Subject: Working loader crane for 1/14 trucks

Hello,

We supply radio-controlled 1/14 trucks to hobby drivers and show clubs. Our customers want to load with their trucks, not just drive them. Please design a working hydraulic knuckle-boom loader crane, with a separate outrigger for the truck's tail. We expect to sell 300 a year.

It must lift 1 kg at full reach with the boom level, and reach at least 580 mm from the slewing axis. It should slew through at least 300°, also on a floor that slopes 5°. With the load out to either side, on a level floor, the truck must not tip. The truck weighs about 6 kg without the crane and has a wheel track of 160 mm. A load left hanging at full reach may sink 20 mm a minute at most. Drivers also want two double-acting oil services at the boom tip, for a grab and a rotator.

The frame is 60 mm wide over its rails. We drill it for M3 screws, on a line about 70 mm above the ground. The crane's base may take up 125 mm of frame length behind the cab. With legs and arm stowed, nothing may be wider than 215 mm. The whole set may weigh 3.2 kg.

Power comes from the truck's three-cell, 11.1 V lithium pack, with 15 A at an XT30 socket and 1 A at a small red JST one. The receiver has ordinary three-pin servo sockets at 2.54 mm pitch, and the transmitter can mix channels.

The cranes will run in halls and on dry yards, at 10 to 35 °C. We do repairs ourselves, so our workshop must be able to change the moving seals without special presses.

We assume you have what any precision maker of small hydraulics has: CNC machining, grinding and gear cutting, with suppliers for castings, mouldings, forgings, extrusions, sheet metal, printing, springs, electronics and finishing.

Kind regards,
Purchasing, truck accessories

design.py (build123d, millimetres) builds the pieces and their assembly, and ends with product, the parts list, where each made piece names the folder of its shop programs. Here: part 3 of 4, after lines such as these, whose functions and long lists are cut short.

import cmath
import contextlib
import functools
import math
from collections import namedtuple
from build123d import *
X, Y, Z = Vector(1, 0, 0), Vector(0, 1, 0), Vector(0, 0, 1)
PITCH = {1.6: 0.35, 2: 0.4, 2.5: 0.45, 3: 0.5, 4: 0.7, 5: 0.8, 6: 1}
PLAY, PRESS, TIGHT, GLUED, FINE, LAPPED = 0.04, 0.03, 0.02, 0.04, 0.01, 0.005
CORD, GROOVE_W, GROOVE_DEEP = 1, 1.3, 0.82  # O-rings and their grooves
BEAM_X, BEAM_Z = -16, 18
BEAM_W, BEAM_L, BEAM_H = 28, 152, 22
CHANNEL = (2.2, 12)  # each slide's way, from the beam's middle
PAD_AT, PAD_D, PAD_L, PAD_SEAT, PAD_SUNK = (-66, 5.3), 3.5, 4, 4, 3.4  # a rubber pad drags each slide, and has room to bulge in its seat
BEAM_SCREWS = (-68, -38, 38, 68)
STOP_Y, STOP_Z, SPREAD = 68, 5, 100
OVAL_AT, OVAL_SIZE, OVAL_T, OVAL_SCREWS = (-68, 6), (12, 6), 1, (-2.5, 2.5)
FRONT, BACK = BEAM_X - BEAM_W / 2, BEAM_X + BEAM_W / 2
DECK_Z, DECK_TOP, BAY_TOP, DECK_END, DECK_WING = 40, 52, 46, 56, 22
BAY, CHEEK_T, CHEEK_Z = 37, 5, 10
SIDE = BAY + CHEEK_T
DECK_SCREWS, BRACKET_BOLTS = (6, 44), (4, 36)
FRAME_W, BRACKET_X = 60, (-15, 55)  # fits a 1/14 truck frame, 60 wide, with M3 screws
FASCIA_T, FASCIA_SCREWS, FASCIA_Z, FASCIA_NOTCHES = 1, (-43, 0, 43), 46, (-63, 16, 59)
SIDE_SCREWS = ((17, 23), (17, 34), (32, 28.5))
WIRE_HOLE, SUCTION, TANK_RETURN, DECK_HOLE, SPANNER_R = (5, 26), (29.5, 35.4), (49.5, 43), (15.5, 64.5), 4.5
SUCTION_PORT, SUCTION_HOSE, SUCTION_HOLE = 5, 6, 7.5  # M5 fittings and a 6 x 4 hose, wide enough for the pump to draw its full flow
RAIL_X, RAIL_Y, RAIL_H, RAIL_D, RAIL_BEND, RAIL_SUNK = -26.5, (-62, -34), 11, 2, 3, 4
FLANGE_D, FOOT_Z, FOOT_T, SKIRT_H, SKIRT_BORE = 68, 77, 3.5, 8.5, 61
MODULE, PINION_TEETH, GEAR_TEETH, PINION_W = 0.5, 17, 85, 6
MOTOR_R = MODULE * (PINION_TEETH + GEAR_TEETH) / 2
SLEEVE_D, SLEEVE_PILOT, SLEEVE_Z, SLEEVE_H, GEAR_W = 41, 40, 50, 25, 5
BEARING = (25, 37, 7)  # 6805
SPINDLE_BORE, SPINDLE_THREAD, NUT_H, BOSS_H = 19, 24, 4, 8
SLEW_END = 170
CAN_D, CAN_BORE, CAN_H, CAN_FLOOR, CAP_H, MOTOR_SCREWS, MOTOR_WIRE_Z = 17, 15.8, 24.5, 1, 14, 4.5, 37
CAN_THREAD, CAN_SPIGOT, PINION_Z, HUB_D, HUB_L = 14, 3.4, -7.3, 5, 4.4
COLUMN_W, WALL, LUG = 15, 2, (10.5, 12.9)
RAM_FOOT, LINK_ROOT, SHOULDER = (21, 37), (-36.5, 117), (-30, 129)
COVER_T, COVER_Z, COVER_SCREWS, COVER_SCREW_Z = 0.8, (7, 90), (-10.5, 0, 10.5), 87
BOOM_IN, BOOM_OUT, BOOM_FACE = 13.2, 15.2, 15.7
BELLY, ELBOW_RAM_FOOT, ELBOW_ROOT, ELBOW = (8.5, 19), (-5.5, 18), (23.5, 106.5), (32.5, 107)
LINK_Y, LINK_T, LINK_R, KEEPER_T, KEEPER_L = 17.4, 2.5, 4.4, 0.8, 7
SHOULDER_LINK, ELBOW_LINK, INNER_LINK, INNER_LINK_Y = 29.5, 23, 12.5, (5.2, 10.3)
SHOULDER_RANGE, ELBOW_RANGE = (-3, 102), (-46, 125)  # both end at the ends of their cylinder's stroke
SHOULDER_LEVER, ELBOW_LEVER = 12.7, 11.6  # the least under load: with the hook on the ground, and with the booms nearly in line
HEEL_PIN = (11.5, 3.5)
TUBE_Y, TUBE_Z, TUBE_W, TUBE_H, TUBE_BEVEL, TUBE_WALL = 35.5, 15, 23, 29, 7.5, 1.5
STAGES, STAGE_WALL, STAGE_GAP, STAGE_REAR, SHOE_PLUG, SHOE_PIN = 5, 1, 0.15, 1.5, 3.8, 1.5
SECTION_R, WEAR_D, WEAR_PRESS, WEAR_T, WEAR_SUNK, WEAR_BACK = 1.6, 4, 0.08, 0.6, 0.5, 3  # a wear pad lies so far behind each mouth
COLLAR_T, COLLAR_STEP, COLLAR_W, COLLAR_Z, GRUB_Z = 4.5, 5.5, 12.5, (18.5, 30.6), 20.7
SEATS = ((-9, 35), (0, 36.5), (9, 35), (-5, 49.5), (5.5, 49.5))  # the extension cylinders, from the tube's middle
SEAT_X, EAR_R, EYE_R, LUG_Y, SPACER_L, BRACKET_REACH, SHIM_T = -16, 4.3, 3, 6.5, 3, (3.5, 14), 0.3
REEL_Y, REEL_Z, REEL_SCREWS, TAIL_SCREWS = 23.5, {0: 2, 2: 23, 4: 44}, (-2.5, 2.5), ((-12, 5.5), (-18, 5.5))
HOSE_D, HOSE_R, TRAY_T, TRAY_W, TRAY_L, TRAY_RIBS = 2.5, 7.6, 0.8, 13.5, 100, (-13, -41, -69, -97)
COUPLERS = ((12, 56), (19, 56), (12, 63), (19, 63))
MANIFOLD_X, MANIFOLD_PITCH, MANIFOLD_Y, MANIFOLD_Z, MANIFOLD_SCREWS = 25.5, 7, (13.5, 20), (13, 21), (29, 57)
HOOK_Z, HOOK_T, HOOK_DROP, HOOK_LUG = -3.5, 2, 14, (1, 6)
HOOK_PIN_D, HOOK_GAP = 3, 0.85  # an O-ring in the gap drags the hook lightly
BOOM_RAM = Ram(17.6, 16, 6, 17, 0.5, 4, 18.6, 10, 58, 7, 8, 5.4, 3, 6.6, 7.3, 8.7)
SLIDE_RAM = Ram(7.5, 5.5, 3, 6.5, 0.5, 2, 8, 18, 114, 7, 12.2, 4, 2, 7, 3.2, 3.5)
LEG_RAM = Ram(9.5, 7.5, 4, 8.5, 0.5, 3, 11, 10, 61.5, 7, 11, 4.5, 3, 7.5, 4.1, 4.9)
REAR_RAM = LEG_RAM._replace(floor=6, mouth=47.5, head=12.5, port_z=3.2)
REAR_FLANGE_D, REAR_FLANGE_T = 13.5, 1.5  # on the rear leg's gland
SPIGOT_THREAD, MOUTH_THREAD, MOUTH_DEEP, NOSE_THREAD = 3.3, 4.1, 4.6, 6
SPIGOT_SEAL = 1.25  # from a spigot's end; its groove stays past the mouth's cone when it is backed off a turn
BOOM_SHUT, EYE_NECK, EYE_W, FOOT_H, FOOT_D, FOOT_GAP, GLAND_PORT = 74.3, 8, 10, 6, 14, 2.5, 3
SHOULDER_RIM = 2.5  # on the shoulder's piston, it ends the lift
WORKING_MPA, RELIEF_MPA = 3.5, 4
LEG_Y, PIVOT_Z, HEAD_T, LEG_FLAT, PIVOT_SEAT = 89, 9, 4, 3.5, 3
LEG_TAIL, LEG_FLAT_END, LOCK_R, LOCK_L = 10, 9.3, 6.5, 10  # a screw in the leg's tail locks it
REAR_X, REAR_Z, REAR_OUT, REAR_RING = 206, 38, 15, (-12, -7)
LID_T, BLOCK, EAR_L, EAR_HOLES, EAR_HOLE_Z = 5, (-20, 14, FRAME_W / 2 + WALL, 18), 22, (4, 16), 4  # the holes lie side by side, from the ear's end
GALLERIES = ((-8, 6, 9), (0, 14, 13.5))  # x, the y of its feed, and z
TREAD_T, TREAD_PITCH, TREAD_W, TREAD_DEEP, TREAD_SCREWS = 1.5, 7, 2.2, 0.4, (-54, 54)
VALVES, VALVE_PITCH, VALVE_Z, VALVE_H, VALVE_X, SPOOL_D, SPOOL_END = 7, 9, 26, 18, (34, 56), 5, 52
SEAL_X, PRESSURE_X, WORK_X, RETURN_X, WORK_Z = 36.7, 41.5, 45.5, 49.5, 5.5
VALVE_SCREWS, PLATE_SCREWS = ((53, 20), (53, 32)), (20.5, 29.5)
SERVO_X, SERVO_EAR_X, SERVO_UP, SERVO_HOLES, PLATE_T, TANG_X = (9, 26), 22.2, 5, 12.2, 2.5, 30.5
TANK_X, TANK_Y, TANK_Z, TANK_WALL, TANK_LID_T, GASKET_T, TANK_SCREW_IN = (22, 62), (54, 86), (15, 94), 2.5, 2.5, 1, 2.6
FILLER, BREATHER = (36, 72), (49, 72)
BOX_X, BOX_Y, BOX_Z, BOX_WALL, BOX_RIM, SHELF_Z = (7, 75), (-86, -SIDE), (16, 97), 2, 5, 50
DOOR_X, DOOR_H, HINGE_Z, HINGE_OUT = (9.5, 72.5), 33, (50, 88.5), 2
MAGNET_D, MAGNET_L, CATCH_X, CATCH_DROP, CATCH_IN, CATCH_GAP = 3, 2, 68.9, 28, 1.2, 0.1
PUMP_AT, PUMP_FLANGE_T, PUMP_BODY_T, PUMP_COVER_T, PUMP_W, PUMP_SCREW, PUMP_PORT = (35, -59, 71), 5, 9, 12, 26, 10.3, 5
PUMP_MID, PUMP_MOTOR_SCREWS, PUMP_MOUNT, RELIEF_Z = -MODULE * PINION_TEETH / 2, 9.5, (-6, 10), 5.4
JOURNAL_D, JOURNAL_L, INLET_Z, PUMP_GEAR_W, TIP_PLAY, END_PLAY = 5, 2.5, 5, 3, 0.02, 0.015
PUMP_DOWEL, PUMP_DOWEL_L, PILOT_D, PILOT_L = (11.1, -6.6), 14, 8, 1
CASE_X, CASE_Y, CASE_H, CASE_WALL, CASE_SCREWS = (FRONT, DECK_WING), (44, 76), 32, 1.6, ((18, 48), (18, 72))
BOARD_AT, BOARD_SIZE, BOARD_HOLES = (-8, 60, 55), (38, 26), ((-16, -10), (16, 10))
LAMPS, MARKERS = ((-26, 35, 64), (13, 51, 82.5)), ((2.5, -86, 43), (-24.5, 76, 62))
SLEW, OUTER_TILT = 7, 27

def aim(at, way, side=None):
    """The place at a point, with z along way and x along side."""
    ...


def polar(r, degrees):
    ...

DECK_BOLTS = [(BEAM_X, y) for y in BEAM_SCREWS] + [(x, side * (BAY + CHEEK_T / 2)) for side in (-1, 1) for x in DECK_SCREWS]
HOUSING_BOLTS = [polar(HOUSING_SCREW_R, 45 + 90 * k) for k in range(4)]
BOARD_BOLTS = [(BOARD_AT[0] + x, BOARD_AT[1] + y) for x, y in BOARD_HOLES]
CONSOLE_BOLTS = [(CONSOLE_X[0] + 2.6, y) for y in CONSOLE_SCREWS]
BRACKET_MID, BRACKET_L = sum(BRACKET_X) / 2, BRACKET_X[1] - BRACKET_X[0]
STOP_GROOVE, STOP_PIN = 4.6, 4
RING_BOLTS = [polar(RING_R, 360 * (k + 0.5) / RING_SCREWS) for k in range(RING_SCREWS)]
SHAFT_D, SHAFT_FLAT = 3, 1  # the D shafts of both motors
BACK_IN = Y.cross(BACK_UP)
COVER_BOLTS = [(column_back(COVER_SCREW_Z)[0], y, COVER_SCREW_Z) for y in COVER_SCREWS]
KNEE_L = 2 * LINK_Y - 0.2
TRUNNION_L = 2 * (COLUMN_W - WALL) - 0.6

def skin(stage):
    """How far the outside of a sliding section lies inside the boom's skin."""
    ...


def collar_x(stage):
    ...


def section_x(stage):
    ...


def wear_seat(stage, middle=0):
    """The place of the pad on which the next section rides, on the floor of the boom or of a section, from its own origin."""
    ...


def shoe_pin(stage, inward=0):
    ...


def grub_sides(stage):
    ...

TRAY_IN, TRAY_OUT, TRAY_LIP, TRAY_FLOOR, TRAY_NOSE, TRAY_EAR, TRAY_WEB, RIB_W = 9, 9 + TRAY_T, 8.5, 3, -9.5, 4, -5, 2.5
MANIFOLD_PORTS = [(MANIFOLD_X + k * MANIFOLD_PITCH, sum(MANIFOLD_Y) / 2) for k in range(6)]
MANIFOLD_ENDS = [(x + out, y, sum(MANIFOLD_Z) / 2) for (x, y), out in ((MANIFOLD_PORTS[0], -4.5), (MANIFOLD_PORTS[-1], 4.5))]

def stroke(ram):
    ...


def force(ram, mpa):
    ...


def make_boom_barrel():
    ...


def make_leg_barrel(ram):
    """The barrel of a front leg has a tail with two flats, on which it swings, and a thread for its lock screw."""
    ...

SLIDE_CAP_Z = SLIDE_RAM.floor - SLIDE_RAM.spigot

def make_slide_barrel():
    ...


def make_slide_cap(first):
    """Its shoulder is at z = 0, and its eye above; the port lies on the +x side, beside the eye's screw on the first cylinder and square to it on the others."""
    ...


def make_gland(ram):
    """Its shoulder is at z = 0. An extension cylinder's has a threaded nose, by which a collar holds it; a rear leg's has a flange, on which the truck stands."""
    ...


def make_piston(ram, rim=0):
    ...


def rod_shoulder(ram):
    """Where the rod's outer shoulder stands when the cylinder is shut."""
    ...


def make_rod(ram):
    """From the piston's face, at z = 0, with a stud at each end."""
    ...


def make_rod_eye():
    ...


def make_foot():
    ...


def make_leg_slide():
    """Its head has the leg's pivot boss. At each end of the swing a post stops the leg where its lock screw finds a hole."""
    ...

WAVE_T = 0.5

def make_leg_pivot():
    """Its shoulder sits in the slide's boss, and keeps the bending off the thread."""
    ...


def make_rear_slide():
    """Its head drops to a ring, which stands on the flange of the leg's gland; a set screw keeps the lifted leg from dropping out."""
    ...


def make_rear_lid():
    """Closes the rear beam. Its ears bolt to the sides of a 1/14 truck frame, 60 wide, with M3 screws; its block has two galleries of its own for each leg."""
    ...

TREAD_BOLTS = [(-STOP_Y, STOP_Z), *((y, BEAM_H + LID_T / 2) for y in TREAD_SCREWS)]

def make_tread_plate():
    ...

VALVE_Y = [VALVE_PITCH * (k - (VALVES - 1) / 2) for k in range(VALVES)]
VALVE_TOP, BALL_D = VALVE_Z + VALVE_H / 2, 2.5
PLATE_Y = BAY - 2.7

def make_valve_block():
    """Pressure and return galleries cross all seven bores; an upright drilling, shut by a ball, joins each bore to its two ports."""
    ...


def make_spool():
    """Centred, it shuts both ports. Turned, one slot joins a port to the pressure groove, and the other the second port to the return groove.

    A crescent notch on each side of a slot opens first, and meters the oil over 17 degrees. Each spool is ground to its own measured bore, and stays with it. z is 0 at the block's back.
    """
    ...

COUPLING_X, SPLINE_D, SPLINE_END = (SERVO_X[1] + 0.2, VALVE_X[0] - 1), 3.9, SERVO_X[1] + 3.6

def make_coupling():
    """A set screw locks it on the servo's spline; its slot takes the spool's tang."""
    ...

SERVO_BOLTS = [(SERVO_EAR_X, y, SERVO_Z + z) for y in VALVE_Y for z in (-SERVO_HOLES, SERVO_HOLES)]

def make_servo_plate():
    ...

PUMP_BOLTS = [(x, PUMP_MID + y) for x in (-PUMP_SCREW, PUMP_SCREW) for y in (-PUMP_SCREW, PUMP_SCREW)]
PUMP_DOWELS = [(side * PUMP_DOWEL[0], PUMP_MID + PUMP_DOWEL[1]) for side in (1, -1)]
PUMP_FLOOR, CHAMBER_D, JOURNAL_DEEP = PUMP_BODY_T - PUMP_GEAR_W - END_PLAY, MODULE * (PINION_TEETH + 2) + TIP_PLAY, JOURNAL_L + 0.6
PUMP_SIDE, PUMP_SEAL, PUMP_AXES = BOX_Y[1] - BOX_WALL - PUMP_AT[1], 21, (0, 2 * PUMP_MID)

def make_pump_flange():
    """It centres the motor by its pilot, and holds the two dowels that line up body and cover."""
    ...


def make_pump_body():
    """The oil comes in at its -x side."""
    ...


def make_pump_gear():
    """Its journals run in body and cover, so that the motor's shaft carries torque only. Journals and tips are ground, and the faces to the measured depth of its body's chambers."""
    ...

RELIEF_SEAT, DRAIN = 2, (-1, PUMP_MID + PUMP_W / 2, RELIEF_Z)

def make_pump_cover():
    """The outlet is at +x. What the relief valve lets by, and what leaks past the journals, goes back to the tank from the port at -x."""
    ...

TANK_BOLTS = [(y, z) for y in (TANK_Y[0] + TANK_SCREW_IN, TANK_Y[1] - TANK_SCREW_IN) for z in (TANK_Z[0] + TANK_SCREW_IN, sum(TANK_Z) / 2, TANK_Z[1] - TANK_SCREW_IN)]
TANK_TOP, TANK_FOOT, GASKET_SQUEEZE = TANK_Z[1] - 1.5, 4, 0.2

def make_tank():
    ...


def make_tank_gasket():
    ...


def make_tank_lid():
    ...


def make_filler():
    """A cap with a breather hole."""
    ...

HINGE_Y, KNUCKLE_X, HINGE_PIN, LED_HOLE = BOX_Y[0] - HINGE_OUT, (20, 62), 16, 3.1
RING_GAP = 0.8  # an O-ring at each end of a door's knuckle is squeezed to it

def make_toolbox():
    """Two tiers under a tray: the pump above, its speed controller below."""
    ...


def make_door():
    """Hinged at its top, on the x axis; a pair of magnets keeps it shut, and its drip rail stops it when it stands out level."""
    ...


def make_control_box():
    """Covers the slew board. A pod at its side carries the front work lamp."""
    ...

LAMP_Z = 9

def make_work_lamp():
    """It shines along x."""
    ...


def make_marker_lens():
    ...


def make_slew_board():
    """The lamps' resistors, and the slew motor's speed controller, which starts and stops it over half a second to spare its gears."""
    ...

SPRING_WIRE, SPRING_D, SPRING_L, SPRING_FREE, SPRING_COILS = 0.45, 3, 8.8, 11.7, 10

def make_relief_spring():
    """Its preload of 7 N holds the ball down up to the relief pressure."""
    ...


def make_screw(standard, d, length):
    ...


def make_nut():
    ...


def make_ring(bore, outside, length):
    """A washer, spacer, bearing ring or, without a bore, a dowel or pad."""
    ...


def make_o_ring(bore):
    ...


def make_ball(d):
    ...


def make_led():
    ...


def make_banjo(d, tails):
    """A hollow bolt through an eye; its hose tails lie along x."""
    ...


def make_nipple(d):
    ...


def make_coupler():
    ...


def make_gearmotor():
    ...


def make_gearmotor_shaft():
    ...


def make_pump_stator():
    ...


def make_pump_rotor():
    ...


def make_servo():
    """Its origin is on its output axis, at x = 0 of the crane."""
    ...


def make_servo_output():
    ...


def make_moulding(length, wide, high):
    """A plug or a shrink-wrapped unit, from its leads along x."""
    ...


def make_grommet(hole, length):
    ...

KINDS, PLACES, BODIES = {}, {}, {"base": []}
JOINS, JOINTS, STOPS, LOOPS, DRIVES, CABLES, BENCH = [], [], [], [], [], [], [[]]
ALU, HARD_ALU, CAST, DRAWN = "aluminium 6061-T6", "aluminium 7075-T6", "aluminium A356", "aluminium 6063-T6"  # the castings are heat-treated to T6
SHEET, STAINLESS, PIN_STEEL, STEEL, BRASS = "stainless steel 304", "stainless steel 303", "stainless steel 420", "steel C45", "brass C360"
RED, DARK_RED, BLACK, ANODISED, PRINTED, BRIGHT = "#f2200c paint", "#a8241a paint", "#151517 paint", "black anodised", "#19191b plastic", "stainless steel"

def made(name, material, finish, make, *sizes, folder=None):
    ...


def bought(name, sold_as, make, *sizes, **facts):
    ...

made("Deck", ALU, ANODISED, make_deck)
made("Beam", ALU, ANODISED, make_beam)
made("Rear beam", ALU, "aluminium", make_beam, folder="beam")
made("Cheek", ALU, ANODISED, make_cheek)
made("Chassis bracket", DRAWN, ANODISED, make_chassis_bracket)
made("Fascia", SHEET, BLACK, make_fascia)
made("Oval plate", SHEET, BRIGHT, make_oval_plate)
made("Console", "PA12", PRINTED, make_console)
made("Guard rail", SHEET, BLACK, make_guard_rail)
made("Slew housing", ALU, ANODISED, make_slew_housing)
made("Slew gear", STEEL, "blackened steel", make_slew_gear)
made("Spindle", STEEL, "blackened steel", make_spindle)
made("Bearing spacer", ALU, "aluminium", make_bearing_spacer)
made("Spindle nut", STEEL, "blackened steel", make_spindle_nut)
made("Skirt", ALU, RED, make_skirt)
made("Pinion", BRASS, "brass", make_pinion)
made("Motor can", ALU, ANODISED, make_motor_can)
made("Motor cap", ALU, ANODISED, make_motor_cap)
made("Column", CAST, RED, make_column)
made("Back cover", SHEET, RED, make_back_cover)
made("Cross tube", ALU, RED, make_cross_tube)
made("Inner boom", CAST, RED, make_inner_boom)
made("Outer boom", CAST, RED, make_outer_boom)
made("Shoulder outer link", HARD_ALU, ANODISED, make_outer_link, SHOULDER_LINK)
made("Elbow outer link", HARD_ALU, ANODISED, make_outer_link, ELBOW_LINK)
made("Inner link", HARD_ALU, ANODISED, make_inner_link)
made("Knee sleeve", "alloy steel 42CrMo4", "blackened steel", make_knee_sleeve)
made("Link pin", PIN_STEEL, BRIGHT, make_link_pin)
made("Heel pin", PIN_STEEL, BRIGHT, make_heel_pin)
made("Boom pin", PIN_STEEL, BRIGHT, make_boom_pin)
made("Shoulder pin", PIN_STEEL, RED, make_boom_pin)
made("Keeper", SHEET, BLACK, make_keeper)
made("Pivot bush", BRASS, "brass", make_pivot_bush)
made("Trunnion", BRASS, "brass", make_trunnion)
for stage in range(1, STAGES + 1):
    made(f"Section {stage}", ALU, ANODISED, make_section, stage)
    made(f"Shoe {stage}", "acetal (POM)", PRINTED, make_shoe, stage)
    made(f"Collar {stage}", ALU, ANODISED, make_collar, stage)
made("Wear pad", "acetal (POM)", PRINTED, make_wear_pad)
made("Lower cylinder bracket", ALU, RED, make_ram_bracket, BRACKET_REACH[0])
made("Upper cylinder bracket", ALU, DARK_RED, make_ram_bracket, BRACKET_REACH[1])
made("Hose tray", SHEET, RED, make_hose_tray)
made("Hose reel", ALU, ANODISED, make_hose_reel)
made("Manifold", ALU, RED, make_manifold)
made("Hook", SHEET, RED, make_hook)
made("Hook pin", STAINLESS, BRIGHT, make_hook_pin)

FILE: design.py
RAMS = {BOOM_RAM: "Boom", SLIDE_RAM: "Extension", LEG_RAM: "Leg", REAR_RAM: "Rear leg"}
made("Boom barrel", HARD_ALU, ANODISED, make_boom_barrel)
made("Extension barrel", STAINLESS, BRIGHT, make_slide_barrel)
made("First end cap", STAINLESS, BRIGHT, make_slide_cap, True)
made("End cap", STAINLESS, BRIGHT, make_slide_cap, False)
for ram in (LEG_RAM, REAR_RAM):
    made(f"{RAMS[ram]} barrel", STAINLESS, BRIGHT, make_leg_barrel, ram)
for ram, name in RAMS.items():
    made(f"{name} rod", STAINLESS, BRIGHT, make_rod, ram)
    made(f"{name} gland", HARD_ALU, ANODISED, make_gland, ram)
    if ram is not REAR_RAM:
        made(f"{name} piston", BRASS, "brass", make_piston, ram)
made("Shoulder piston", BRASS, "brass", make_piston, BOOM_RAM, SHOULDER_RIM)
made("Rod eye", HARD_ALU, ANODISED, make_rod_eye)
made("Foot", STAINLESS, BRIGHT, make_foot)
made("Leg slide", ALU, ANODISED, make_leg_slide)
made("Leg pivot", STAINLESS, BRIGHT, make_leg_pivot)
made("Rear slide", ALU, "aluminium", make_rear_slide)
made("Rear lid", ALU, "aluminium", make_rear_lid)
made("Tread plate", ALU, "aluminium", make_tread_plate)
made("Valve block", BRASS, "brass", make_valve_block)
made("Spool", PIN_STEEL, BRIGHT, make_spool)
made("Coupling", BRASS, "brass", make_coupling)
made("Servo plate", ALU, ANODISED, make_servo_plate)
made("Pump flange", ALU, "aluminium", make_pump_flange)
made("Pump body", BRASS, "brass", make_pump_body)
made("Pump gear", STEEL, "steel", make_pump_gear)
made("Pump cover", BRASS, "brass", make_pump_cover)
made("Relief spring", "spring steel", "steel", make_relief_spring)
made("Tank", ALU, ANODISED, make_tank)
made("Tank gasket", "rubber NBR", "black rubber", make_tank_gasket)
made("Tank lid", ALU, ANODISED, make_tank_lid)
made("Filler", BRASS, "brass", make_filler)
made("Breather", BRASS, BLACK, make_filler)
made("Toolbox", "PA12", PRINTED, make_toolbox)
made("Door", "PA12", PRINTED, make_door)
made("Control box", "PA12", PRINTED, make_control_box)
made("Work lamp", ALU, "aluminium", make_work_lamp)
made("Marker lens", "resin", "#f59a14 plastic", make_marker_lens)
made("Slew board", "FR4", "green plastic", make_slew_board)

GEARMOTOR, OUTRUNNER = "N20 gear motor 12 V 1000:1, 30 rpm, 0.3 N m at 0.3 A", "2212 brushless motor 1000 KV 11.1 V 15 A, long D shaft"
SERVO, PLUG_L = "sub-micro servo 5 V 0.08 N m, metal gears", 14
bought("Slew gearmotor", GEARMOTOR, make_gearmotor, finish="steel", grams=11)
bought("Slew gearmotor shaft", GEARMOTOR, make_gearmotor_shaft, finish="steel", grams=1)
bought("Pump motor stator", OUTRUNNER, make_pump_stator, finish="aluminium", grams=30)
bought("Pump motor rotor", OUTRUNNER, make_pump_rotor, finish="steel", grams=22)
bought("Servo", SERVO, make_servo, finish=PRINTED, grams=5)
bought("Servo output", SERVO, make_servo_output, finish="brass", grams=0.5)
bought("Pump controller", "brushless speed controller 11.1 V 30 A with 5 V 3 A output, current limit and low-voltage cut-off", make_moulding, 38, 21, 7, finish="blue plastic", grams=22)
bought("Pump fuse", "in-line holder with a 15 A mini blade fuse", make_moulding, 22, 12, 8, finish=PRINTED, grams=4)
bought("Servo plug", "servo plug, three pins at 2.54, keyed", make_moulding, PLUG_L, 8, 2.8, finish=PRINTED, grams=0.4)
bought("Slew supply plug", "JST RCY plug 3 A", make_moulding, PLUG_L, 5.5, 3.5, finish="red plastic", grams=0.5)
bought("Pump supply plug", "XT30 plug 15 A", make_moulding, 13, 10, 5.2, finish="#d9b440 plastic", grams=1.5)
bought("Bearing outer ring", "BEARING 6805", make_ring, 29.3, *BEARING[1:])
bought("Bearing inner ring", "BEARING 6805", make_ring, BEARING[0], 28.8, BEARING[2])
bought("Spacer", "brass spacer M2 x 3", make_ring, 2.2, 4, SPACER_L, finish="brass", grams=0.2)
bought("Rod nut", "ISO4032 M2", make_nut)
bought("Leg wave washer", "DIN137 M4", make_ring, 4.3, 9, WAVE_T)
bought("Drag pad", f"nitrile cord {PAD_D}, cut to length", make_ring, 0, PAD_D, PAD_L, material="rubber NBR", finish="black rubber", grams=0.1)
bought("Shim", "copper shim 6 x 8, from a set of 0.05 to 0.55 thick", make_ring, NOSE_THREAD + 0.1, SLIDE_RAM.gland, SHIM_T, material="copper", finish="copper", grams=0.06)
bought("Door magnet", f"neodymium disc magnet {MAGNET_D} x {MAGNET_L}, N42", make_ring, 0, MAGNET_D, MAGNET_L, finish="steel", grams=0.1)
bought("Sealing ball", f"BALL {BALL_D}", make_ball, BALL_D)
bought("Relief ball", f"BALL {BALL_D}", make_ball, BALL_D)
bought("LED", "LED 3", make_led)
bought("Tip nipple M3", "stainless hose nipple M3 with seal and ferrule, 6 MPa", make_nipple, 3, finish=BRIGHT, grams=0.5)
bought("Non-return nipple M4", "hose nipple M4 with ball non-return valve, seal and ferrule, 6 MPa", make_nipple, 4, finish="brass", grams=1.4)
bought("Suction nipple M5", "hose nipple M5 for hose 6 x 4, bore 2.5, with gauze strainer, seal and ferrule", make_nipple, SUCTION_PORT, finish="brass", grams=2.5)
bought("Suction banjo M5", "banjo fitting M5 for hose 6 x 4, bore 2.5, with seals and ferrule", make_banjo, SUCTION_PORT, 1, finish="brass", grams=3.6)
bought("Leg banjo M3", "stainless banjo fitting M3 with seals and ferrule, 6 MPa", make_banjo, 3, 1, finish=BRIGHT, grams=0.7)
bought("Coupler", "self-sealing oil coupler M3, 6 MPa", make_coupler, finish=BRIGHT, grams=0.6)
for d in (2, 3, 4):
    metal = BRIGHT if d == 2 else "brass"
    bought(f"Banjo M{d}", f"banjo fitting M{d} with seals and ferrule, 6 MPa", make_banjo, d, 1, finish=metal, grams=d**3 / 35)
    if d < 4:
        bought(f"Twin banjo M{d}", f"twin banjo fitting M{d} with seals and ferrules, 6 MPa", make_banjo, d, 2, finish=metal, grams=d**3 / 30)
    if d > 2:
        bought(f"Nipple M{d}", f"hose nipple M{d} with seal and ferrule, 6 MPa", make_nipple, d, finish=metal, grams=d**3 / 50)


def screw(d, length, standard="ISO4762", **facts):
    style = {"ISO4762": "Cap", "ISO7045": "Pan", "ISO7380": "Button", "ISO4026": "Set"}[standard]
    size = f"M{d}x{length}"
    return bought(f"{style} screw {size}", f"{standard} {size}", make_screw, standard, d, length, **facts)


def o_ring(bore):
    return bought(f"O-ring {bore}x{CORD}", f"ORING {bore}x{CORD}", make_o_ring, bore, material="rubber NBR")


def grommet(hole, length, wall, frame, at, way):
    name = bought(f"Grommet {hole}x{length}", f"rubber grommet for a hole of {hole}", make_grommet, hole, length, material="rubber NBR", finish="black rubber", grams=0.2)
    put(name, next(body for body in BODIES if wall in BODIES[body]), frame * aim(at, way), Z, length + 1, press=wall)


def dowel(d, length):
    return bought(f"Dowel {d}x{length}", f"ISO2338 {d}x{length}", make_ring, 0, d, length)


# ---------------------------------------------------------------- placing, in the order of assembly

WORLD = Location()


def spot(frame, point=(0, 0, 0)):
    return (frame * Pos(*point)).position


def heading(frame, way):
    return spot(frame, way) - spot(frame)


def place_of(copy):
    name, number = copy.rsplit("-", 1)
    return PLACES[name][int(number) - 1]


def enter(name, body, place):
    PLACES.setdefault(name, []).append(place)
    BODIES.setdefault(body, []).append(f"{name}-{len(PLACES[name])}")
    return BODIES[body][-1]


def step(copies, frame, source, travel, **more):
    """A step of the assembly. The copies come from a direction of the frame, or along a list of moves."""
    way = {"path": [heading(frame, move) for move in source]} if isinstance(source, list) else {"from": heading(frame, source).normalized(), "travel": travel}
    BENCH[-1].append({"put": copies, **(way if BENCH[-1] else {}), **more})


def put(name, body, place, source=Z, travel=15, **joins):
    """Adds a copy; source is in the piece's own frame, and joins name what it is pressed or glued to."""
    copy = enter(name, body, place)
    step([copy], place, source, travel)
    JOINS.extend([copy, other, how] for how, other in joins.items())
    return copy


def put_all(name, body, frame, points, way, side=None, travel=None):
    """Screws or fittings that go in side by side along way."""
    copies = [enter(name, body, frame * aim(at, -way, side)) for at in points]
    make, sizes, _ = KINDS[name]
    step(copies, frame, -way, travel or (sizes[2] + 1 if make is make_screw else 4))
    return copies


def lock(other, *screwed):
    JOINS.extend([copy, other, "glue"] for copy in screwed)


def put_unit(fixed, moving, bodies, place, source, travel):
    copies = [enter(name, body, place) for name, body in zip((fixed, moving), bodies)]
    step(copies, place, source, travel)
    return copies


@contextlib.contextmanager
def aside(name, frame, source, travel=40):
    """What is put meanwhile is built aside, and then goes in as one."""
    BENCH.append([])
    yield
    steps = BENCH.pop()
    BENCH[-1].append({"group": name, "steps": steps})
    way = {"path": [heading(frame, move) for move in source]} if isinstance(source, list) else {"from": heading(frame, source).normalized(), "travel": travel}
    BENCH[-1].append({"put": ["@" + name], **way})

def joint(name, kind, on, moves, frame, axis, span=None, **more):
    JOINTS.append({"name": name, "type": kind, "on": on, "moves": moves, "at": spot(frame), "axis": heading(frame, axis), **({"range": span} if span else {}), **more})


def drive(name, by, rated, peak, speed):
    DRIVES.append({"joint": name, "by": by, "rated": round(rated, 2), "peak": round(peak, 2), "speed": speed})


def flat(point, y=0):
    return Vector(point[0], y, point[1])


def sealed(name, body, place, rings, source, travel):
    """A piece whose O-rings (bore, height) are fitted before it goes in."""
    with aside(f"{name} {len(PLACES.get(name, [])) + 1}".lower(), place, source, travel):
        copy = put(name, body, place)
        for bore, z, side in rings:
            put(o_ring(bore), body, place * Pos(0, 0, z), side * Z, abs(z) + 10)
    return copy


RING_FOR = {16: 14, 7.5: 5.7, 5.5: 3.7, 5: 3.2}  # the O-ring that seals in a bore


def cylinder(ram, frame, fixed, moving, out=0, clock=0, rim=0):
    """Barrel, piston, rod and gland, with the rod so far out.

    Glands and caps seal in the bore, not on their shoulder: each is backed off less than a turn until its port points right, and thread locker holds it there.
    """
    name, shared = RAMS[ram], RAMS[LEG_RAM if ram is REAR_RAM else ram]
    ring, piston_z = RING_FOR[ram.bore], ram.floor + out
    barrel = put(f"{name} barrel", fixed, frame)
    with aside(moving, frame, Z, ram.mouth):
        rod = put(f"{name} rod", moving, frame * Pos(0, 0, piston_z + ram.piston))
        piston = sealed("Shoulder piston" if rim else f"{shared} piston", moving, frame * Pos(0, 0, piston_z), [(ring, ram.piston / 2, -1)], -Z, 8 + rim)
        lock(rod, piston)
    gland = sealed(f"{name} gland", fixed, frame * Pos(0, 0, ram.mouth) * Rot(0, 0, clock), [(ring, SPIGOT_SEAL - ram.spigot, -1), (ram.rod, ram.head - 2, 1)], Z, ram.spigot + ram.head + out + 15)
    lock(barrel, gland)
    return {"barrel": barrel, "rod": rod, "piston": piston, "gland": gland, "span": [round(-out, 2), round(stroke(ram) - rim - out, 2)]}


def banjo(d, body, frame, at, way, tail, tails=1):
    """A banjo in a port that looks along way."""
    name = "Twin banjo" if tails > 1 else "Suction banjo" if d == SUCTION_PORT else "Leg banjo" if body.endswith(("leg", "spread")) else "Banjo"
    return put(f"{name} M{d}", body, frame * aim(at, way, tail), Z, 3.5)


def nipple(d, body, frame, at, way, name="Nipple"):
    return put(f"{name} M{d}", body, frame * aim(at, way), Z, 3.5)


def gland_banjo(ram, gland, body, tail=-Z, tails=1):
    return banjo(ram.port, body, place_of(gland), (ram.gland_flat, 0, GLAND_PORT), X, tail, tails)


def barrel_banjo(ram, barrel, body, tail):
    return banjo(ram.port, body, place_of(barrel), (ram.flat, 0, ram.port_z), X, tail)


COLUMN = Rot(0, 0, SLEW) * Pos(0, 0, FOOT_Z)
INNER = COLUMN * Pos(flat(SHOULDER))
OUTER = INNER * Pos(flat(ELBOW)) * Rot(0, -OUTER_TILT, 0)
TUBE = OUTER * Pos(0, TUBE_Y, 0)
PUMP = aim(PUMP_AT, X, Y)
REAR = Pos(REAR_X, 0, REAR_Z)
STAGE_BODIES = ["outer boom", *(f"stage {stage}" for stage in range(1, STAGES + 1))]
PORTS = {}


def fit_slew():
    put("Deck", "base", WORLD)
    with aside("slew housing", WORLD, Z, 10):
        housing = put("Slew housing", "base", Pos(0, 0, DECK_TOP))
        gear = put("Slew gear", "base", Pos(0, 0, SLEEVE_Z), Z, SLEEVE_H, glue=housing)
        lock(housing, *put_all(screw(3, 12, "ISO4026"), "base", WORLD, [((SLEEVE_D - GLUED) / 2 + 10.5, 0, DECK_TOP + 6)], -X))
    put_all(screw(3, 8), "base", WORLD, [(*at, DECK_TOP - 3) for at in HOUSING_BOLTS], Z, travel=18)
    upper = put_unit("Bearing outer ring", "Bearing inner ring", ("base", "column"), Pos(0, 0, SLEEVE_Z + SLEEVE_H - BEARING[2]), Z, 10)
    can = COLUMN * Pos(0, -MOTOR_R, FOOT_T)
    motor = can * Pos(0, 0, CAN_FLOOR) * Rot(180, 0, 0)
    mesh = (SLEW - 90) * (1 + GEAR_TEETH / PINION_TEETH) - SLEW
    with aside("column", WORLD, Z):
        column = put("Column", "column", COLUMN)
        spindle = put("Spindle", "column", COLUMN, -Z)
        lock(column, spindle)
        for side in (1, -1):
            put("Pivot bush", "column", COLUMN * aim(flat(SHOULDER, side * LUG[0]), side * Y), Z, 4, glue=column)
        put(dowel(STOP_PIN, 14), "column", COLUMN * Pos(0, MOTOR_R, FOOT_T - 14), -Z, 5, press=column)
        with aside("slew motor", WORLD, Z, 15):
            shell = put("Motor can", "column", can)
            gearmotor = [enter("Slew gearmotor", "column", motor), enter("Slew gearmotor shaft", "slew pinion", motor * Rot(0, 0, -mesh))]
            step(gearmotor, can, Z, 40)
            put_all(screw(1.6, 4), "column", can, [(x, 0, CAN_FLOOR - 2) for x in (-MOTOR_SCREWS, MOTOR_SCREWS)], Z, travel=8)
            pinion = put("Pinion", "slew pinion", COLUMN * Pos(0, -MOTOR_R, PINION_Z) * Rot(0, 0, mesh), -Z, 12, glue=gearmotor[1])
        lock(column, shell)
        put("Skirt", "column", COLUMN * Pos(0, 0, -SKIRT_H), -Z, 35)
        for at in RING_BOLTS:
            put(screw(1.6, 6, finish=BRIGHT), "column", COLUMN * Pos(*at, FOOT_T), [Z * 6.5, Vector(at) / 2])
    put("Bearing spacer", "column", Pos(0, 0, SLEEVE_Z + BEARING[2]), -Z, 30)
    lower = put_unit("Bearing outer ring", "Bearing inner ring", ("base", "column"), Pos(0, 0, SLEEVE_Z), -Z, 20)
    lock(spindle, put("Spindle nut", "column", Pos(0, 0, SLEEVE_Z - NUT_H), -Z))
    put("Motor cap", "column", can * Pos(0, 0, CAN_H), press=shell)
    grommet(3, 5.5, column, COLUMN, (0, WALL - COLUMN_W, MOTOR_WIRE_Z), Y)
    JOINS.extend([outer, gear, "press"] for outer, _ in (upper, lower))
    joint("slew", "hinge", "base", "column", COLUMN, Z, [-SLEW_END - SLEW, SLEW_END - SLEW])
    joint("slew pinion", "hinge", "column", "slew pinion", can, Z)
    drive("slew", gearmotor, 1, 1.5, 36)
    return {"follows": "slew pinion", "drive": "slew", "ratio": GEAR_TEETH / PINION_TEETH, "between": [pinion, gear]}


def fit_control_box():
    grommet(7, 12, "Deck-1", WORLD, (*DECK_HOLE, DECK_TOP), Z)
    put_all("Spacer", "base", WORLD, [(*at, DECK_TOP) for at in BOARD_BOLTS], -Z)
    put("Slew board", "base", Pos(BOARD_AT))
    put_all(screw(2, 8), "base", WORLD, [(*at, BOARD_AT[2] + 1.6) for at in BOARD_BOLTS], -Z)
    with aside("control box", WORLD, Z, 15):
        box = put("Control box", "base", WORLD)
        for at, turned in zip(LAMPS, (180, 0)):
            place = Pos(at) * Rot(0, 0, turned)
            with aside(f"work lamp {turned}", WORLD, Z, 5):
                lamp = put("Work lamp", "base", place)
                put("LED", "base", place * aim((-3.5, 0, LAMP_Z), X, Y), -Z, 6, glue=lamp)
            put_all(screw(2, 5, "ISO7045"), "base", place, [(0, 0, -CASE_WALL)], Z)
        fit_marker(box, aim(MARKERS[1], Y, X), CASE_WALL)
    put_all(screw(2, 6), "base", WORLD, [(*at, DECK_TOP + 3) for at in CASE_SCREWS], -Z, travel=CASE_H + 4)


def fit_marker(wall, place, thick):
    put("LED", "base", place * Pos(0, 0, -thick - 1), -Z, 5, glue=wall)
    put("Marker lens", "base", place, Z, 4, glue=wall)


def fit_frame():
    beam = put("Beam", "base", Pos(BEAM_X, 0, BEAM_Z), -Z)
    put_all(screw(2.5, 12), "base", WORLD, [(*at, DECK_TOP - 6) for at in DECK_BOLTS[:4]], -Z, travel=19)
    for y, side in ((BAY, 1), (-SIDE, -1)):
        cheek = put("Cheek", "base", Pos(0, y, 0), -Z)
        grommet(9, CHEEK_T, cheek, WORLD, (WIRE_HOLE[0], side * BAY, WIRE_HOLE[1]), -side * Y)
        grommet(SUCTION_HOLE, CHEEK_T, cheek, WORLD, (SUCTION[0], side * SIDE, SUCTION[1]), side * Y)
        put("Chassis bracket", "base", Pos(BRACKET_MID, side * FRAME_W / 2, CHEEK_Z) * Rot(0, 0, 90 - 90 * side), -Z)
        put_all(screw(2.5, 6), "base", WORLD, [(x, y + CHEEK_T / 2, CHEEK_Z - WALL) for x in BRACKET_BOLTS], Z)
    put_all(screw(2.5, 14), "base", WORLD, [(*at, DECK_TOP - 2.6) for at in DECK_BOLTS[4:]], -Z)
    put("Fascia", "base", aim((FRONT, 0, 0), X, Y), -Z)
    put_all(screw(2, 4, "ISO7045"), "base", WORLD, [(FRONT, y, FASCIA_Z) for y in FASCIA_SCREWS], X)
    oval = place_of(put("Oval plate", "base", aim((FRONT, OVAL_AT[0], BEAM_Z + OVAL_AT[1]), -X, Y)))
    put_all(screw(1.6, 3, "ISO7045"), "base", oval, [(y, 0, OVAL_T) for y in OVAL_SCREWS], -Z)
    put("Console", "base", Pos(0, 0, DECK_TOP))
    put_all(screw(2, 5, "ISO7045"), "base", WORLD, [(*at, DECK_TOP + 2) for at in CONSOLE_BOLTS], -Z)
    put("Guard rail", "base", Pos(RAIL_X, RAIL_Y[0], DECK_TOP), Z, 5, glue="Deck-1")
    return beam


SERVICES = ("shoulder", "elbow", "telescope", "first auxiliary", "second auxiliary", "left jacks", "right jacks")  # the jacks of one side share a valve, so that no oil passes across the truck


def fit_valves():
    with aside("valve block", WORLD, X, 60):
        valves = put("Valve block", "base", WORLD)
        for y in VALVE_Y:
            put("Sealing ball", "base", Pos(WORK_X, y, VALVE_TOP - BALL_D / 2), Z, 4, press=valves)
        lock(valves, *put_all(screw(4, 4, "ISO4026"), "base", WORLD, [(PRESSURE_X, BAY, VALVE_Z)], -Y))
        bodies = [f"{service} valve" for service in SERVICES]
        for body, y in zip(bodies, VALVE_Y):
            sealed("Spool", body, aim((VALVE_X[0], y, VALVE_Z), X, Y), [(RING_FOR[SPOOL_D], SEAL_X - VALVE_X[0], -1)], -Z, 25)
        put("Servo plate", "base", WORLD, -X)
        put_all(screw(2, 16), "base", WORLD, [(SERVO_EAR_X, y, z) for y in (-PLATE_Y, PLATE_Y) for z in PLATE_SCREWS], X)
        for body, y in zip(bodies, VALVE_Y):
            axis = Pos(0, y, VALVE_Z)
            with aside(f"{body} servo", WORLD, -X, 20):
                servo = put_unit("Servo", "Servo output", ("base", body), axis, X, 0)
                coupling = put("Coupling", body, axis * aim((COUPLING_X[0], 0, 0), X, Y), Z, 5)
                lock(coupling, *put_all(screw(2, 2, "ISO4026"), body, axis, [(COUPLING_X[0] + 2, 0, -SPLINE_D / 2 - 2)], Z))
            joint(body, "hinge", "base", body, axis, X, [-60, 60])
            drive(body, servo, 0.06, 0.08, 500)
        put_all(screw(1.6, 3), "base", WORLD, [(x - 1, y, z) for x, y, z in SERVO_BOLTS], X)
    for side in (1, -1):
        put_all(screw(2.5, 8), "base", WORLD, [(x, side * SIDE, z) for x, z in VALVE_SCREWS], -side * Y)
    PORTS["pressure"] = nipple(4, "base", WORLD, (PRESSURE_X, -BAY, VALVE_Z), -Y, "Non-return nipple")  # no load can turn the stopped pump backwards
    PORTS["relief"] = nipple(4, "base", WORLD, (RETURN_X, -BAY, VALVE_Z), -Y)
    PORTS["return"] = banjo(4, "base", WORLD, (RETURN_X, BAY, VALVE_Z), Y, X)
    for service, y in zip(SERVICES, VALVE_Y):
        tails = 2 if service.endswith("jacks") else 1
        ways = (Vector(0, 0.5 * (2 - tails), -1), -Z)
        PORTS[service] = [banjo(3, "base", WORLD, (VALVE_X[1], y, VALVE_Z + z), X, way, tails) for z, way in zip((WORK_Z, -WORK_Z), ways)]


def fit_tank():
    lid_x = TANK_X[1] + GASKET_T - GASKET_SQUEEZE
    with aside("tank", WORLD, Y, 20):
        put("Tank", "base", WORLD)
        put("Tank gasket", "base", aim((TANK_X[1] - GASKET_SQUEEZE / 2, 0, 0), X, Y))
        put("Tank lid", "base", aim((lid_x, 0, 0), X, Y))
        put_all(screw(2, 6, "ISO7045"), "base", WORLD, [(lid_x + TANK_LID_T, y, z) for y, z in TANK_BOLTS], -X)
        put("Filler", "base", Pos(*FILLER, TANK_TOP))
        put("Breather", "base", Pos(*BREATHER, TANK_TOP))
        PORTS["tank"] = [nipple(SUCTION_PORT, "base", WORLD, flat(SUCTION, TANK_Y[0]), -Y, "Suction nipple"), banjo(4, "base", WORLD, flat(TANK_RETURN, TANK_Y[0]), -Y, X)]
    put_all(screw(3, 20), "base", WORLD, [(x, TANK_Y[0] + TANK_FOOT, z) for x, z in SIDE_SCREWS[:2]], -Y)


def fit_pump():
    gears = PUMP_FLANGE_T + PUMP_FLOOR + END_PLAY / 2
    cover = PUMP * Pos(0, 0, PUMP_FLANGE_T + PUMP_BODY_T)
    idler_axis, relief = PUMP * Pos(0, PUMP_AXES[1], 0), cover * aim((0, PUMP_MID, RELIEF_Z), -X)
    flange = put("Pump flange", "base", PUMP)
    for at in PUMP_DOWELS:
        put(dowel(2, PUMP_DOWEL_L), "base", PUMP * Pos(*at, PUMP_FLANGE_T + (PUMP_BODY_T - PUMP_DOWEL_L) / 2), Z, 4, glue=flange)
    motor = put_unit("Pump motor stator", "Pump motor rotor", ("base", "pump rotor"), PUMP, -Z, 20)
    lock(motor[0], *put_all(screw(3, 5), "base", PUMP, [(x, 0, PUMP_FLANGE_T - 3.2) for x in (-PUMP_MOTOR_SCREWS, PUMP_MOTOR_SCREWS)], -Z, travel=9))
    put(o_ring(SHAFT_D), "base", PUMP * Pos(0, 0, PUMP_FLANGE_T + GROOVE_W / 2))
    body = place_of(put("Pump body", "base", PUMP * Pos(0, 0, PUMP_FLANGE_T)))
    pinion = put("Pump gear", "pump rotor", PUMP * Pos(0, 0, gears))
    idler = put("Pump gear", "pump idler", idler_axis * Pos(0, 0, gears) * Rot(0, 0, 180))
    with aside("pump cover", PUMP, Z, 5):
        lid = put("Pump cover", "base", cover)
        put("Sealing ball", "base", cover * aim(Vector(DRAIN) - Y * BALL_D / 2, Y), Z, 4, press=lid)
        put(o_ring(PUMP_SEAL - CORD), "base", cover * Pos(0, PUMP_MID, 0.39), -Z, 3)
        put("Relief ball", "base", relief * Pos(0, 0, 1 - RELIEF_SEAT), Z, 18)
        put("Relief spring", "base", relief * Pos(0, 0, -0.3), Z, 18)
        lock(lid, put(screw(4, 4, "ISO4026"), "base", relief * Pos(0, 0, SPRING_L + 3.7), Z, 6))
    put_all(screw(2.5, 25), "base", cover, [(*at, PUMP_COVER_T) for at in PUMP_BOLTS], -Z)
    PORTS["pump"] = [banjo(SUCTION_PORT, "base", body, (-PUMP_W / 2, PUMP_MID, INLET_Z), -X, -Y), *(banjo(4, "base", cover, (x, PUMP_MID, PUMP_COVER_T), Z, -Y) for x in (-PUMP_PORT, PUMP_PORT))]
    joint("pump", "hinge", "base", "pump rotor", PUMP, Z)
    joint("pump idler", "hinge", "base", "pump idler", idler_axis, Z)
    drive("pump", motor, 0.08, 0.14, 30000)  # 0.08 mL a turn: 0.4 L/min at 5000 rpm; at the relief pressure 0.065 N m with friction, which is 7 A
    return {"follows": "pump idler", "drive": "pump", "ratio": -1, "between": [idler, pinion]}


CONTROLLER, FUSE = (22, -72.5, BOX_Z[0] + BOX_WALL), (22, -58, SHELF_Z - 8)


def fit_toolbox():
    with aside("toolbox", WORLD, -Y, 20):
        box = put("Toolbox", "base", WORLD)
        with aside("pump", WORLD, -Y, 50):
            gearing = fit_pump()
        put_all(screw(2.5, 6), "base", PUMP, [(PUMP_SIDE + BOX_WALL, y, PUMP_FLANGE_T / 2) for y in PUMP_MOUNT], -X)
        fit_marker(box, aim(MARKERS[0], -Y, X), BOX_WALL)
    put_all(screw(3, 6), "base", WORLD, [(x, BOX_Y[1] - BOX_WALL, z) for x, z in SIDE_SCREWS], Y)
    put("Pump controller", "base", Pos(CONTROLLER), [Z * 2, -Y * 30], glue=box)  # this and the fuse holder stick on foam tape
    put("Pump fuse", "base", Pos(FUSE), [-Z * 4, -Y * 40], glue=box)
    for name, z in zip(("lower door", "upper door"), HINGE_Z):
        hinge = Pos(0, HINGE_Y, z)
        catch = hinge * aim((CATCH_X, HINGE_OUT + CATCH_IN, -CATCH_DROP), Y)
        put("Door magnet", "base", catch * Pos(0, 0, CATCH_GAP), -Z, 4, glue=box)
        with aside(name, WORLD, -Y, 15):
            door = put("Door", name, hinge)
            put("Door magnet", name, catch * Pos(0, 0, -MAGNET_L), Z, 4, glue=door)
        rings = [put(o_ring(2), "base", hinge * aim((x, 0, 0), X, -Y), X, 6) for x in (KNUCKLE_X[0] - RING_GAP / 2, KNUCKLE_X[1] + RING_GAP / 2)]
        for x, way in ((BOX_X[0] + 1.5, X), (BOX_X[1] - 1.5, -X)):
            put(dowel(2, HINGE_PIN), "base", hinge * aim((x, 0, 0), way), -Z, HINGE_PIN + 1, glue=box)
        joint(name, "hinge", "base", name, hinge, -X, [0, 90], holds_by=[rings[0], door])
    return gearing


def jack(ram, name, frame, body, out, source, travel):
    """A leg's cylinder comes with its foot, and gets its fittings in place."""
    with aside(f"{name} leg", frame, source, travel):
        parts = cylinder(ram, frame, body, f"{name} jack", out)
        lock(parts["rod"], put("Foot", f"{name} jack", frame * Pos(0, 0, rod_shoulder(ram) + out), Z, 5))
    PORTS[f"{name} leg"] = [barrel_banjo(ram, parts["barrel"], body, -Y if ram is REAR_RAM else -Z), gland_banjo(ram, parts["gland"], body)]
    joint(f"{name} jack", "slide", body, f"{name} jack", frame, Z, parts["span"])
    drive(f"{name} jack", [parts["barrel"], parts["rod"]], force(ram, WORKING_MPA), force(ram, RELIEF_MPA), 20)
    return parts


def spread(name, body, frame):
    """A slide with its drag pad, which the beam's web squeezes."""
    with aside(body, frame, Y, BEAM_L):
        bar = put(name, body, frame)
        pad = put("Drag pad", body, frame * aim((-0.1 - CHANNEL[0] - PAD_SUNK, *PAD_AT), X), Z, 5, glue=bar)
    return bar, pad


def fit_front_legs():
    for name, turned in (("right", 0), ("left", 180)):
        slide, leg = f"{name} spread", f"{name} leg"
        frame = Pos(BEAM_X, 0, BEAM_Z) * Rot(0, 0, turned)
        pivot = frame * Pos(0, LEG_Y, PIVOT_Z)
        bar, pad = spread("Leg slide", slide, frame)
        put_all(screw(2, 4), "base", frame, [(-BEAM_W / 2, STOP_Y, STOP_Z)], X)
        joint(slide, "slide", "base", slide, frame, Y, [0, SPREAD], holds_by=[pad, "Beam-1"])
        parts = jack(LEG_RAM, name, pivot, leg, 0, Y, 10)
        washer = put("Leg wave washer", slide, pivot * aim((0, LEG_FLAT, 0), Y))
        lock(bar, put("Leg pivot", slide, pivot * aim((0, -LEG_FLAT - PIVOT_SEAT, 0), Y, X), Z, 20))
        bolt, undone = pivot * aim((0, LEG_FLAT, -LOCK_R), Y), 360 * (LOCK_L - 2 * LEG_FLAT + 0.6) / PITCH[2]
        put(screw(2, LOCK_L), f"{name} lock", bolt, Z, LOCK_L + 1)
        joint(f"{name} lock", "screw", leg, f"{name} lock", bolt, Z, [0, 360 * (LOCK_L + 1) / PITCH[2]], pitch=PITCH[2], comes_out=True)
        joint(f"{name} swing", "hinge", slide, leg, pivot, -Y, [0, 180], after={slide: SPREAD, f"{name} lock": undone}, lifted=True, holds_by=[washer, parts["barrel"]])
        STOPS.extend({"joint": f"{name} swing", "at": end, "between": [parts["barrel"], bar]} for end in (0, 180))


def fit_rear_outrigger():
    top = REAR_RING[0] - REAR_FLANGE_T + REAR_RAM.head + REAR_RAM.mouth
    out = REAR_Z + top - rod_shoulder(REAR_RAM) - FOOT_H
    with aside("rear outrigger", WORLD, X):
        beam = put("Rear beam", "base", REAR)
        lid = put("Rear lid", "base", REAR * Pos(0, 0, BEAM_H))
        put_all(screw(2.5, 8), "base", REAR, [(0, y, BEAM_H + LID_T - 2.6) for y in BEAM_SCREWS], -Z, travel=12)
        put("Tread plate", "base", REAR * aim((BEAM_W / 2, 0, 0), X, Y))
        for name, side in (("rear right", 1), ("rear left", -1)):
            slide = f"{name} spread"
            frame = REAR * Rot(0, 0, 90 - 90 * side) * Pos(0, REAR_OUT, 0)
            leg = frame * aim((0, LEG_Y, top), -Z, -X)
            bar, pad = spread("Rear slide", slide, frame)
            joint(slide, "slide", "base", slide, frame, Y, [-REAR_OUT, SPREAD - REAR_OUT], holds_by=[pad, beam])
            jack(REAR_RAM, name, leg, slide, out, Z, top - REAR_RING[0] + 2)
            lock(bar, *put_all(screw(2.5, 3, "ISO4026"), slide, frame, [(0, LEG_Y + REAR_RAM.gland / 2 + 3, sum(REAR_RING) / 2)], -Y))
            PORTS[f"{name} feed"] = [nipple(3, "base", place_of(lid), (BLOCK[0], -side * y, z), -X) for _, y, z in GALLERIES]
            PORTS[f"{name} block"] = [nipple(3, "base", place_of(lid), (x, -side * BLOCK[2], z), -side * Y) for x, _, z in GALLERIES]
        put_all(screw(2, 4), "base", REAR, [(-BEAM_W / 2, STOP_Y, STOP_Z)], X)
        put_all(screw(2, 5, "ISO7045"), "base", REAR, [(BEAM_W / 2 + TREAD_T, *at) for at in TREAD_BOLTS], -X)


def boom_pin(body, frame, point, name="Boom pin"):
    """Headed on one side and shut by a screw on the other."""
    shaft = put(name, body, frame * aim(flat(point), Y), -Z, 2 * BOOM_FACE + 2)
    lock(shaft, *put_all(screw(2.5, 4, "ISO7380", finish=BRIGHT), body, frame, [flat(point, BOOM_FACE + 0.1)], -Y))


def keep(body, place, swung=True):
    """A keeper is pushed into its pin's groove, and swung round to its screw."""
    copy = enter("Keeper", body, place)
    turning = {"turn": {"at": spot(place), "axis": heading(place, Z), "angle": 90}} if swung else {}
    step([copy], place, Y if swung else X, 6, **turning)
    put_all(screw(1.6, 3, "ISO7045"), body, place, [(KEEPER_L, 0, KEEPER_T)], -Z)


def fit_linkage(name, parent, child, frame, foot, root, belly, outer, lever, speed, gland_clock, rim=0):
    """A cylinder pushes the pin that two outer links on the parent share with two inner links on the child.

    The lever changes with the angle. The drive is rated with the least lever under which it lifts; only in folding away is it less
    """
    across = complex(*belly) - complex(*root)
    corner = math.acos((outer**2 + abs(across) ** 2 - INNER_LINK**2) / (2 * outer * abs(across)))
    knee = complex(*root) + cmath.rect(outer, cmath.phase(across) - corner)
    foot, root, belly, knee = (flat(point) for point in (foot, root, belly, (knee.real, knee.imag)))
    barrel, rod, link, short = (f"{name} {body}" for body in ("barrel", "rod", "outer links", "inner links"))
    axis, length = frame * aim(foot, knee - foot, Y), (knee - foot).length
    with aside(f"{name} cylinder", frame, [(knee - foot).normalized() * 12, X * 40]):
        parts = cylinder(BOOM_RAM, axis, barrel, rod, length - BOOM_SHUT, gland_clock, rim)
        lock(parts["rod"], put("Rod eye", rod, axis * Pos(0, 0, length)))
        put("Trunnion", barrel, axis * aim((-TRUNNION_L / 2, 0, 0), X), Z, 20, glue=parts["barrel"])
        PORTS[f"{name} cylinder"] = [barrel_banjo(BOOM_RAM, parts["barrel"], barrel, Vector(0, *polar(1, -35))), gland_banjo(BOOM_RAM, parts["gland"], barrel)]
    boom_pin(parent, frame, (foot.X, foot.Z))
    for side in (1, -1):
        put("Inner link", short, frame * aim(belly + Y * side * INNER_LINK_Y[0], side * Y, knee - belly), X, 20)
    put("Knee sleeve", link, frame * aim(knee - Y * KNEE_L / 2, Y), Z, KNEE_L + 2)
    for side in (1, -1):
        put(f"{name.title()} outer link", link, frame * aim(root + Y * side * (LINK_Y + LINK_T), -side * Y, knee - root), -Z)
    for here, there in ((root, knee), (knee, root)):
        put("Link pin", link, frame * aim(here, -Y), -Z, 45)
        keep(link, frame * aim(here - Y * (LINK_Y + LINK_T), -Y, there - here))
    joint(barrel, "hinge", parent, barrel, axis, X)
    joint(rod, "slide", barrel, rod, axis, Z, parts["span"])
    joint(link, "hinge", parent, link, frame * Pos(root), Y)
    joint(short, "hinge", child, short, frame * Pos(belly), Y)
    LOOPS.extend({"between": [link, body], "at": spot(frame, knee), "axis": heading(frame, Y)} for body in (rod, short))
    drive(name, [parts["barrel"], parts["piston"]], *(force(BOOM_RAM, mpa) * lever / 1000 for mpa in (WORKING_MPA, RELIEF_MPA)), speed)


def fit_inner_boom():
    put("Inner boom", "inner boom", INNER)
    boom_pin("inner boom", INNER, (0, 0), "Shoulder pin")
    joint("shoulder", "hinge", "column", "inner boom", INNER, Y, SHOULDER_RANGE)
    put("Cross tube", "shoulder outer links", COLUMN * aim(flat(LINK_ROOT), Y), heading(aim((0, 0, 0), Y).inverse(), -X), 15)
    belly = (SHOULDER[0] + BELLY[0], SHOULDER[1] + BELLY[1])
    fit_linkage("shoulder", "column", "inner boom", COLUMN, RAM_FOOT, LINK_ROOT, belly, SHOULDER_LINK, SHOULDER_LEVER, 20, 90, SHOULDER_RIM)
    boom_pin("inner boom", INNER, BELLY)
    cover = COLUMN * aim(COVER_BOLTS[1], -BACK_IN, -Y)
    put("Back cover", "column", cover)
    put_all(screw(1.6, 3, "ISO7045"), "column", cover, [(y, 0, COVER_T) for y in COVER_SCREWS], -Z)


def seat(stage):
    """The place of an extension cylinder's eye."""
    return TUBE * Pos(SEAT_X + (stage - 1) * COLLAR_STEP, *SEATS[stage - 1])


def fit_bracket(stage, name):
    put(f"{name} cylinder bracket", STAGE_BODIES[stage - 1], seat(stage), -X, 15)
    put_all(screw(2, 5, "ISO7045"), STAGE_BODIES[stage - 1], seat(stage), [(0, -3.5, 0)], Y)


def fit_extension(stage):
    """A bare cylinder is screwed into the collar behind its section, on a shim that is chosen to aim its port. Then it gets its fittings."""
    behind, body = STAGE_BODIES[stage - 1], STAGE_BODIES[stage]
    eye, first, tails = seat(stage), stage == 1, 2 if 1 < stage < STAGES else 1
    axis, cap_place = eye * aim((0, 0, 0), X, Z), eye * aim((SLIDE_CAP_Z, 0, 0), -X, -Y if first else Z)
    with aside(f"extension cylinder {stage}", TUBE, [-X * 13, Z * 30]):
        parts = cylinder(SLIDE_RAM, axis, behind, body, 0, {1: 90, 3: -90}.get(stage, 0))
        lock(parts["barrel"], sealed("First end cap" if first else "End cap", behind, cap_place, [(RING_FOR[SLIDE_RAM.bore], SPIGOT_SEAL - SLIDE_RAM.spigot, -1)], Z, 8))
        put("Shim", behind, axis * Pos(0, 0, SLIDE_RAM.mouth + SLIDE_RAM.head))
    PORTS[f"extension {stage}"] = [
        banjo(2, behind, cap_place, (SLIDE_RAM.flat, 0, SLIDE_CAP_Z - SLIDE_RAM.port_z), X, -Y if first else -Z, tails),
        gland_banjo(SLIDE_RAM, parts["gland"], behind, Y if first else -Z, tails)]
    if first:
        put("Spacer", behind, eye * aim((0, -2, 0), -Y, X), Y, 8)
        put_all(screw(2, 8, "ISO7045"), behind, eye, [(0, -LUG_Y, 0)], Y)
    return {**parts, "axis": axis}


def fit_wear_pad(stage, holder, frame):
    put("Wear pad", STAGE_BODIES[stage], frame * Pos(wear_seat(stage) - Z * WEAR_SUNK), Z, TUBE_H, press=holder)


def fit_section(stage):
    """A greased section with its shoe, wear pad and collar."""
    body = STAGE_BODIES[stage]
    with aside(f"section {stage}", TUBE, X, 145):
        section = put(f"Section {stage}", body, TUBE * Pos(section_x(stage), 0, 0))
        put(f"Shoe {stage}", body, place_of(section), -X, 5, press=section)
        put(dowel(SHOE_PIN, 4), body, place_of(section) * Pos(shoe_pin(stage, 4.1)), Z, 6, glue=section)
        if stage < STAGES:
            fit_wear_pad(stage, section, place_of(section))
        collar = put(f"Collar {stage}", body, TUBE * Pos(collar_x(stage), 0, 0), X, 6, glue=section)
        for side in grub_sides(stage):  # they pin the section's wall
            lock(collar, put(screw(2, 3, "ISO4026"), body, TUBE * aim((collar_x(stage) + COLLAR_T / 2, side * (TUBE_W / 2 - skin(stage) + 2.1), GRUB_Z), side * Y), Z, 9))


def fit_telescope():
    """The second cylinder and its bracket go in before the first, which would cover the bracket's screw."""
    fit_section(1)
    second = fit_extension(2)
    fit_bracket(2, "Lower")
    for stage in range(1, STAGES + 1):
        parts = second if stage == 2 else fit_extension(stage)
        if stage > 1:
            fit_section(stage)
        lock(parts["rod"], *put_all("Rod nut", STAGE_BODIES[stage], TUBE, [(collar_x(stage) + COLLAR_T, *SEATS[stage - 1])], -X))
        joint(f"extension {stage}", "slide", *STAGE_BODIES[stage - 1:stage + 1], parts["axis"], Z, parts["span"])
        drive(f"extension {stage}", [parts["barrel"], parts["rod"]], force(SLIDE_RAM, WORKING_MPA), force(SLIDE_RAM, RELIEF_MPA), 35)
    fit_bracket(4, "Upper")


HOOK_STOWED = 16
HOOK = TUBE * Pos(collar_x(STAGES) + COLLAR_T / 2, HOOK_LUG[0] - HOOK_GAP - HOOK_T, HOOK_Z) * aim((0, 0, 0), Y, flat(polar(1, 180 + HOOK_STOWED)))

def fit_outer_boom():
    tip = STAGE_BODIES[-1]
    with aside("outer boom", INNER, Z):
        boom = put("Outer boom", "outer boom", OUTER)
        for side in (1, -1):
            put("Pivot bush", "outer boom", OUTER * aim((0, side * LUG[0], 0), side * Y), Z, 4, glue=boom)
        with aside("manifold", OUTER, X, 8):
            put("Manifold", "outer boom", OUTER)
            PORTS["manifold ends"] = [nipple(3, "outer boom", OUTER, end, way) for end, way in zip(MANIFOLD_ENDS, (-X, X))]
        put_all(screw(2, 10), "outer boom", OUTER, [(x, MANIFOLD_Y[0], sum(MANIFOLD_Z) / 2) for x in MANIFOLD_SCREWS], Y)
        PORTS["manifold in"] = [banjo(3, "outer boom", OUTER, (x, y, MANIFOLD_Z[1]), Z, Vector(1, -1, 0)) for x, y in MANIFOLD_PORTS]
        PORTS["manifold out"] = [nipple(3, "outer boom", OUTER, (x, y, MANIFOLD_Z[0]), -Z) for x, y in MANIFOLD_PORTS]
        fit_wear_pad(0, boom, TUBE)
        fit_telescope()
        for stage, z in REEL_Z.items():
            reel, body = TUBE * Pos(collar_x(stage) + COLLAR_T / 2, REEL_Y, z), STAGE_BODIES[stage]
            with aside(f"hose tray {stage}", reel, Y, 15):
                put("Hose tray", body, reel)
                put("Hose reel", body, reel, X, 25)
                put_all(screw(2, 4, "ISO7045"), body, reel, [(*at, TRAY_FLOOR + TRAY_T) for at in TAIL_SCREWS], -Z)
            put_all(screw(2, 16), body, reel, [(0, TRAY_W - 2.2, z) for z in REEL_SCREWS], -Y, travel=19)
        PORTS["couplers"] = [nipple(3, tip, TUBE, (collar_x(STAGES), y, z), -X, "Tip nipple") for y, z in COUPLERS]
        put_all("Coupler", tip, TUBE, [(collar_x(STAGES) + COLLAR_T, y, z) for y, z in COUPLERS], -X)
        with aside("hook", HOOK, -Z, 8):
            axle = put("Hook pin", tip, HOOK * aim((0, 0, HOOK_T + HOOK_GAP), -Z))
            hook = put("Hook", "hook", HOOK, Z, 9)
            drag = put(o_ring(HOOK_PIN_D), tip, HOOK * Pos(0, 0, HOOK_T + HOOK_GAP / 2), Z, 7)
        lock(f"Collar {STAGES}-1", axle)
    boom_pin("inner boom", INNER, ELBOW)
    joint("elbow", "hinge", "inner boom", "outer boom", OUTER, Y, ELBOW_RANGE)
    joint("hook", "hinge", tip, "hook", HOOK, -Z, [0, 190], holds_by=[drag, hook])
    heel = complex(*ELBOW) + complex(*HEEL_PIN) * cmath.rect(1, math.radians(OUTER_TILT))
    fit_linkage("elbow", "inner boom", "outer boom", INNER, ELBOW_RAM_FOOT, ELBOW_ROOT, (heel.real, heel.imag), ELBOW_LINK, ELBOW_LEVER, 25, 0)
    put("Heel pin", "outer boom", OUTER * aim(flat(HEEL_PIN), -Y), Z, 30)
    keep("outer boom", OUTER * aim(flat(HEEL_PIN, -LUG[1]), -Y, Z), swung=False)


GEARING = [fit_slew()]
fit_frame()
fit_control_box()
fit_valves()
fit_tank()
fit_front_legs()
GEARING.append(fit_toolbox())
fit_inner_boom()
fit_outer_boom()
fit_rear_outrigger()
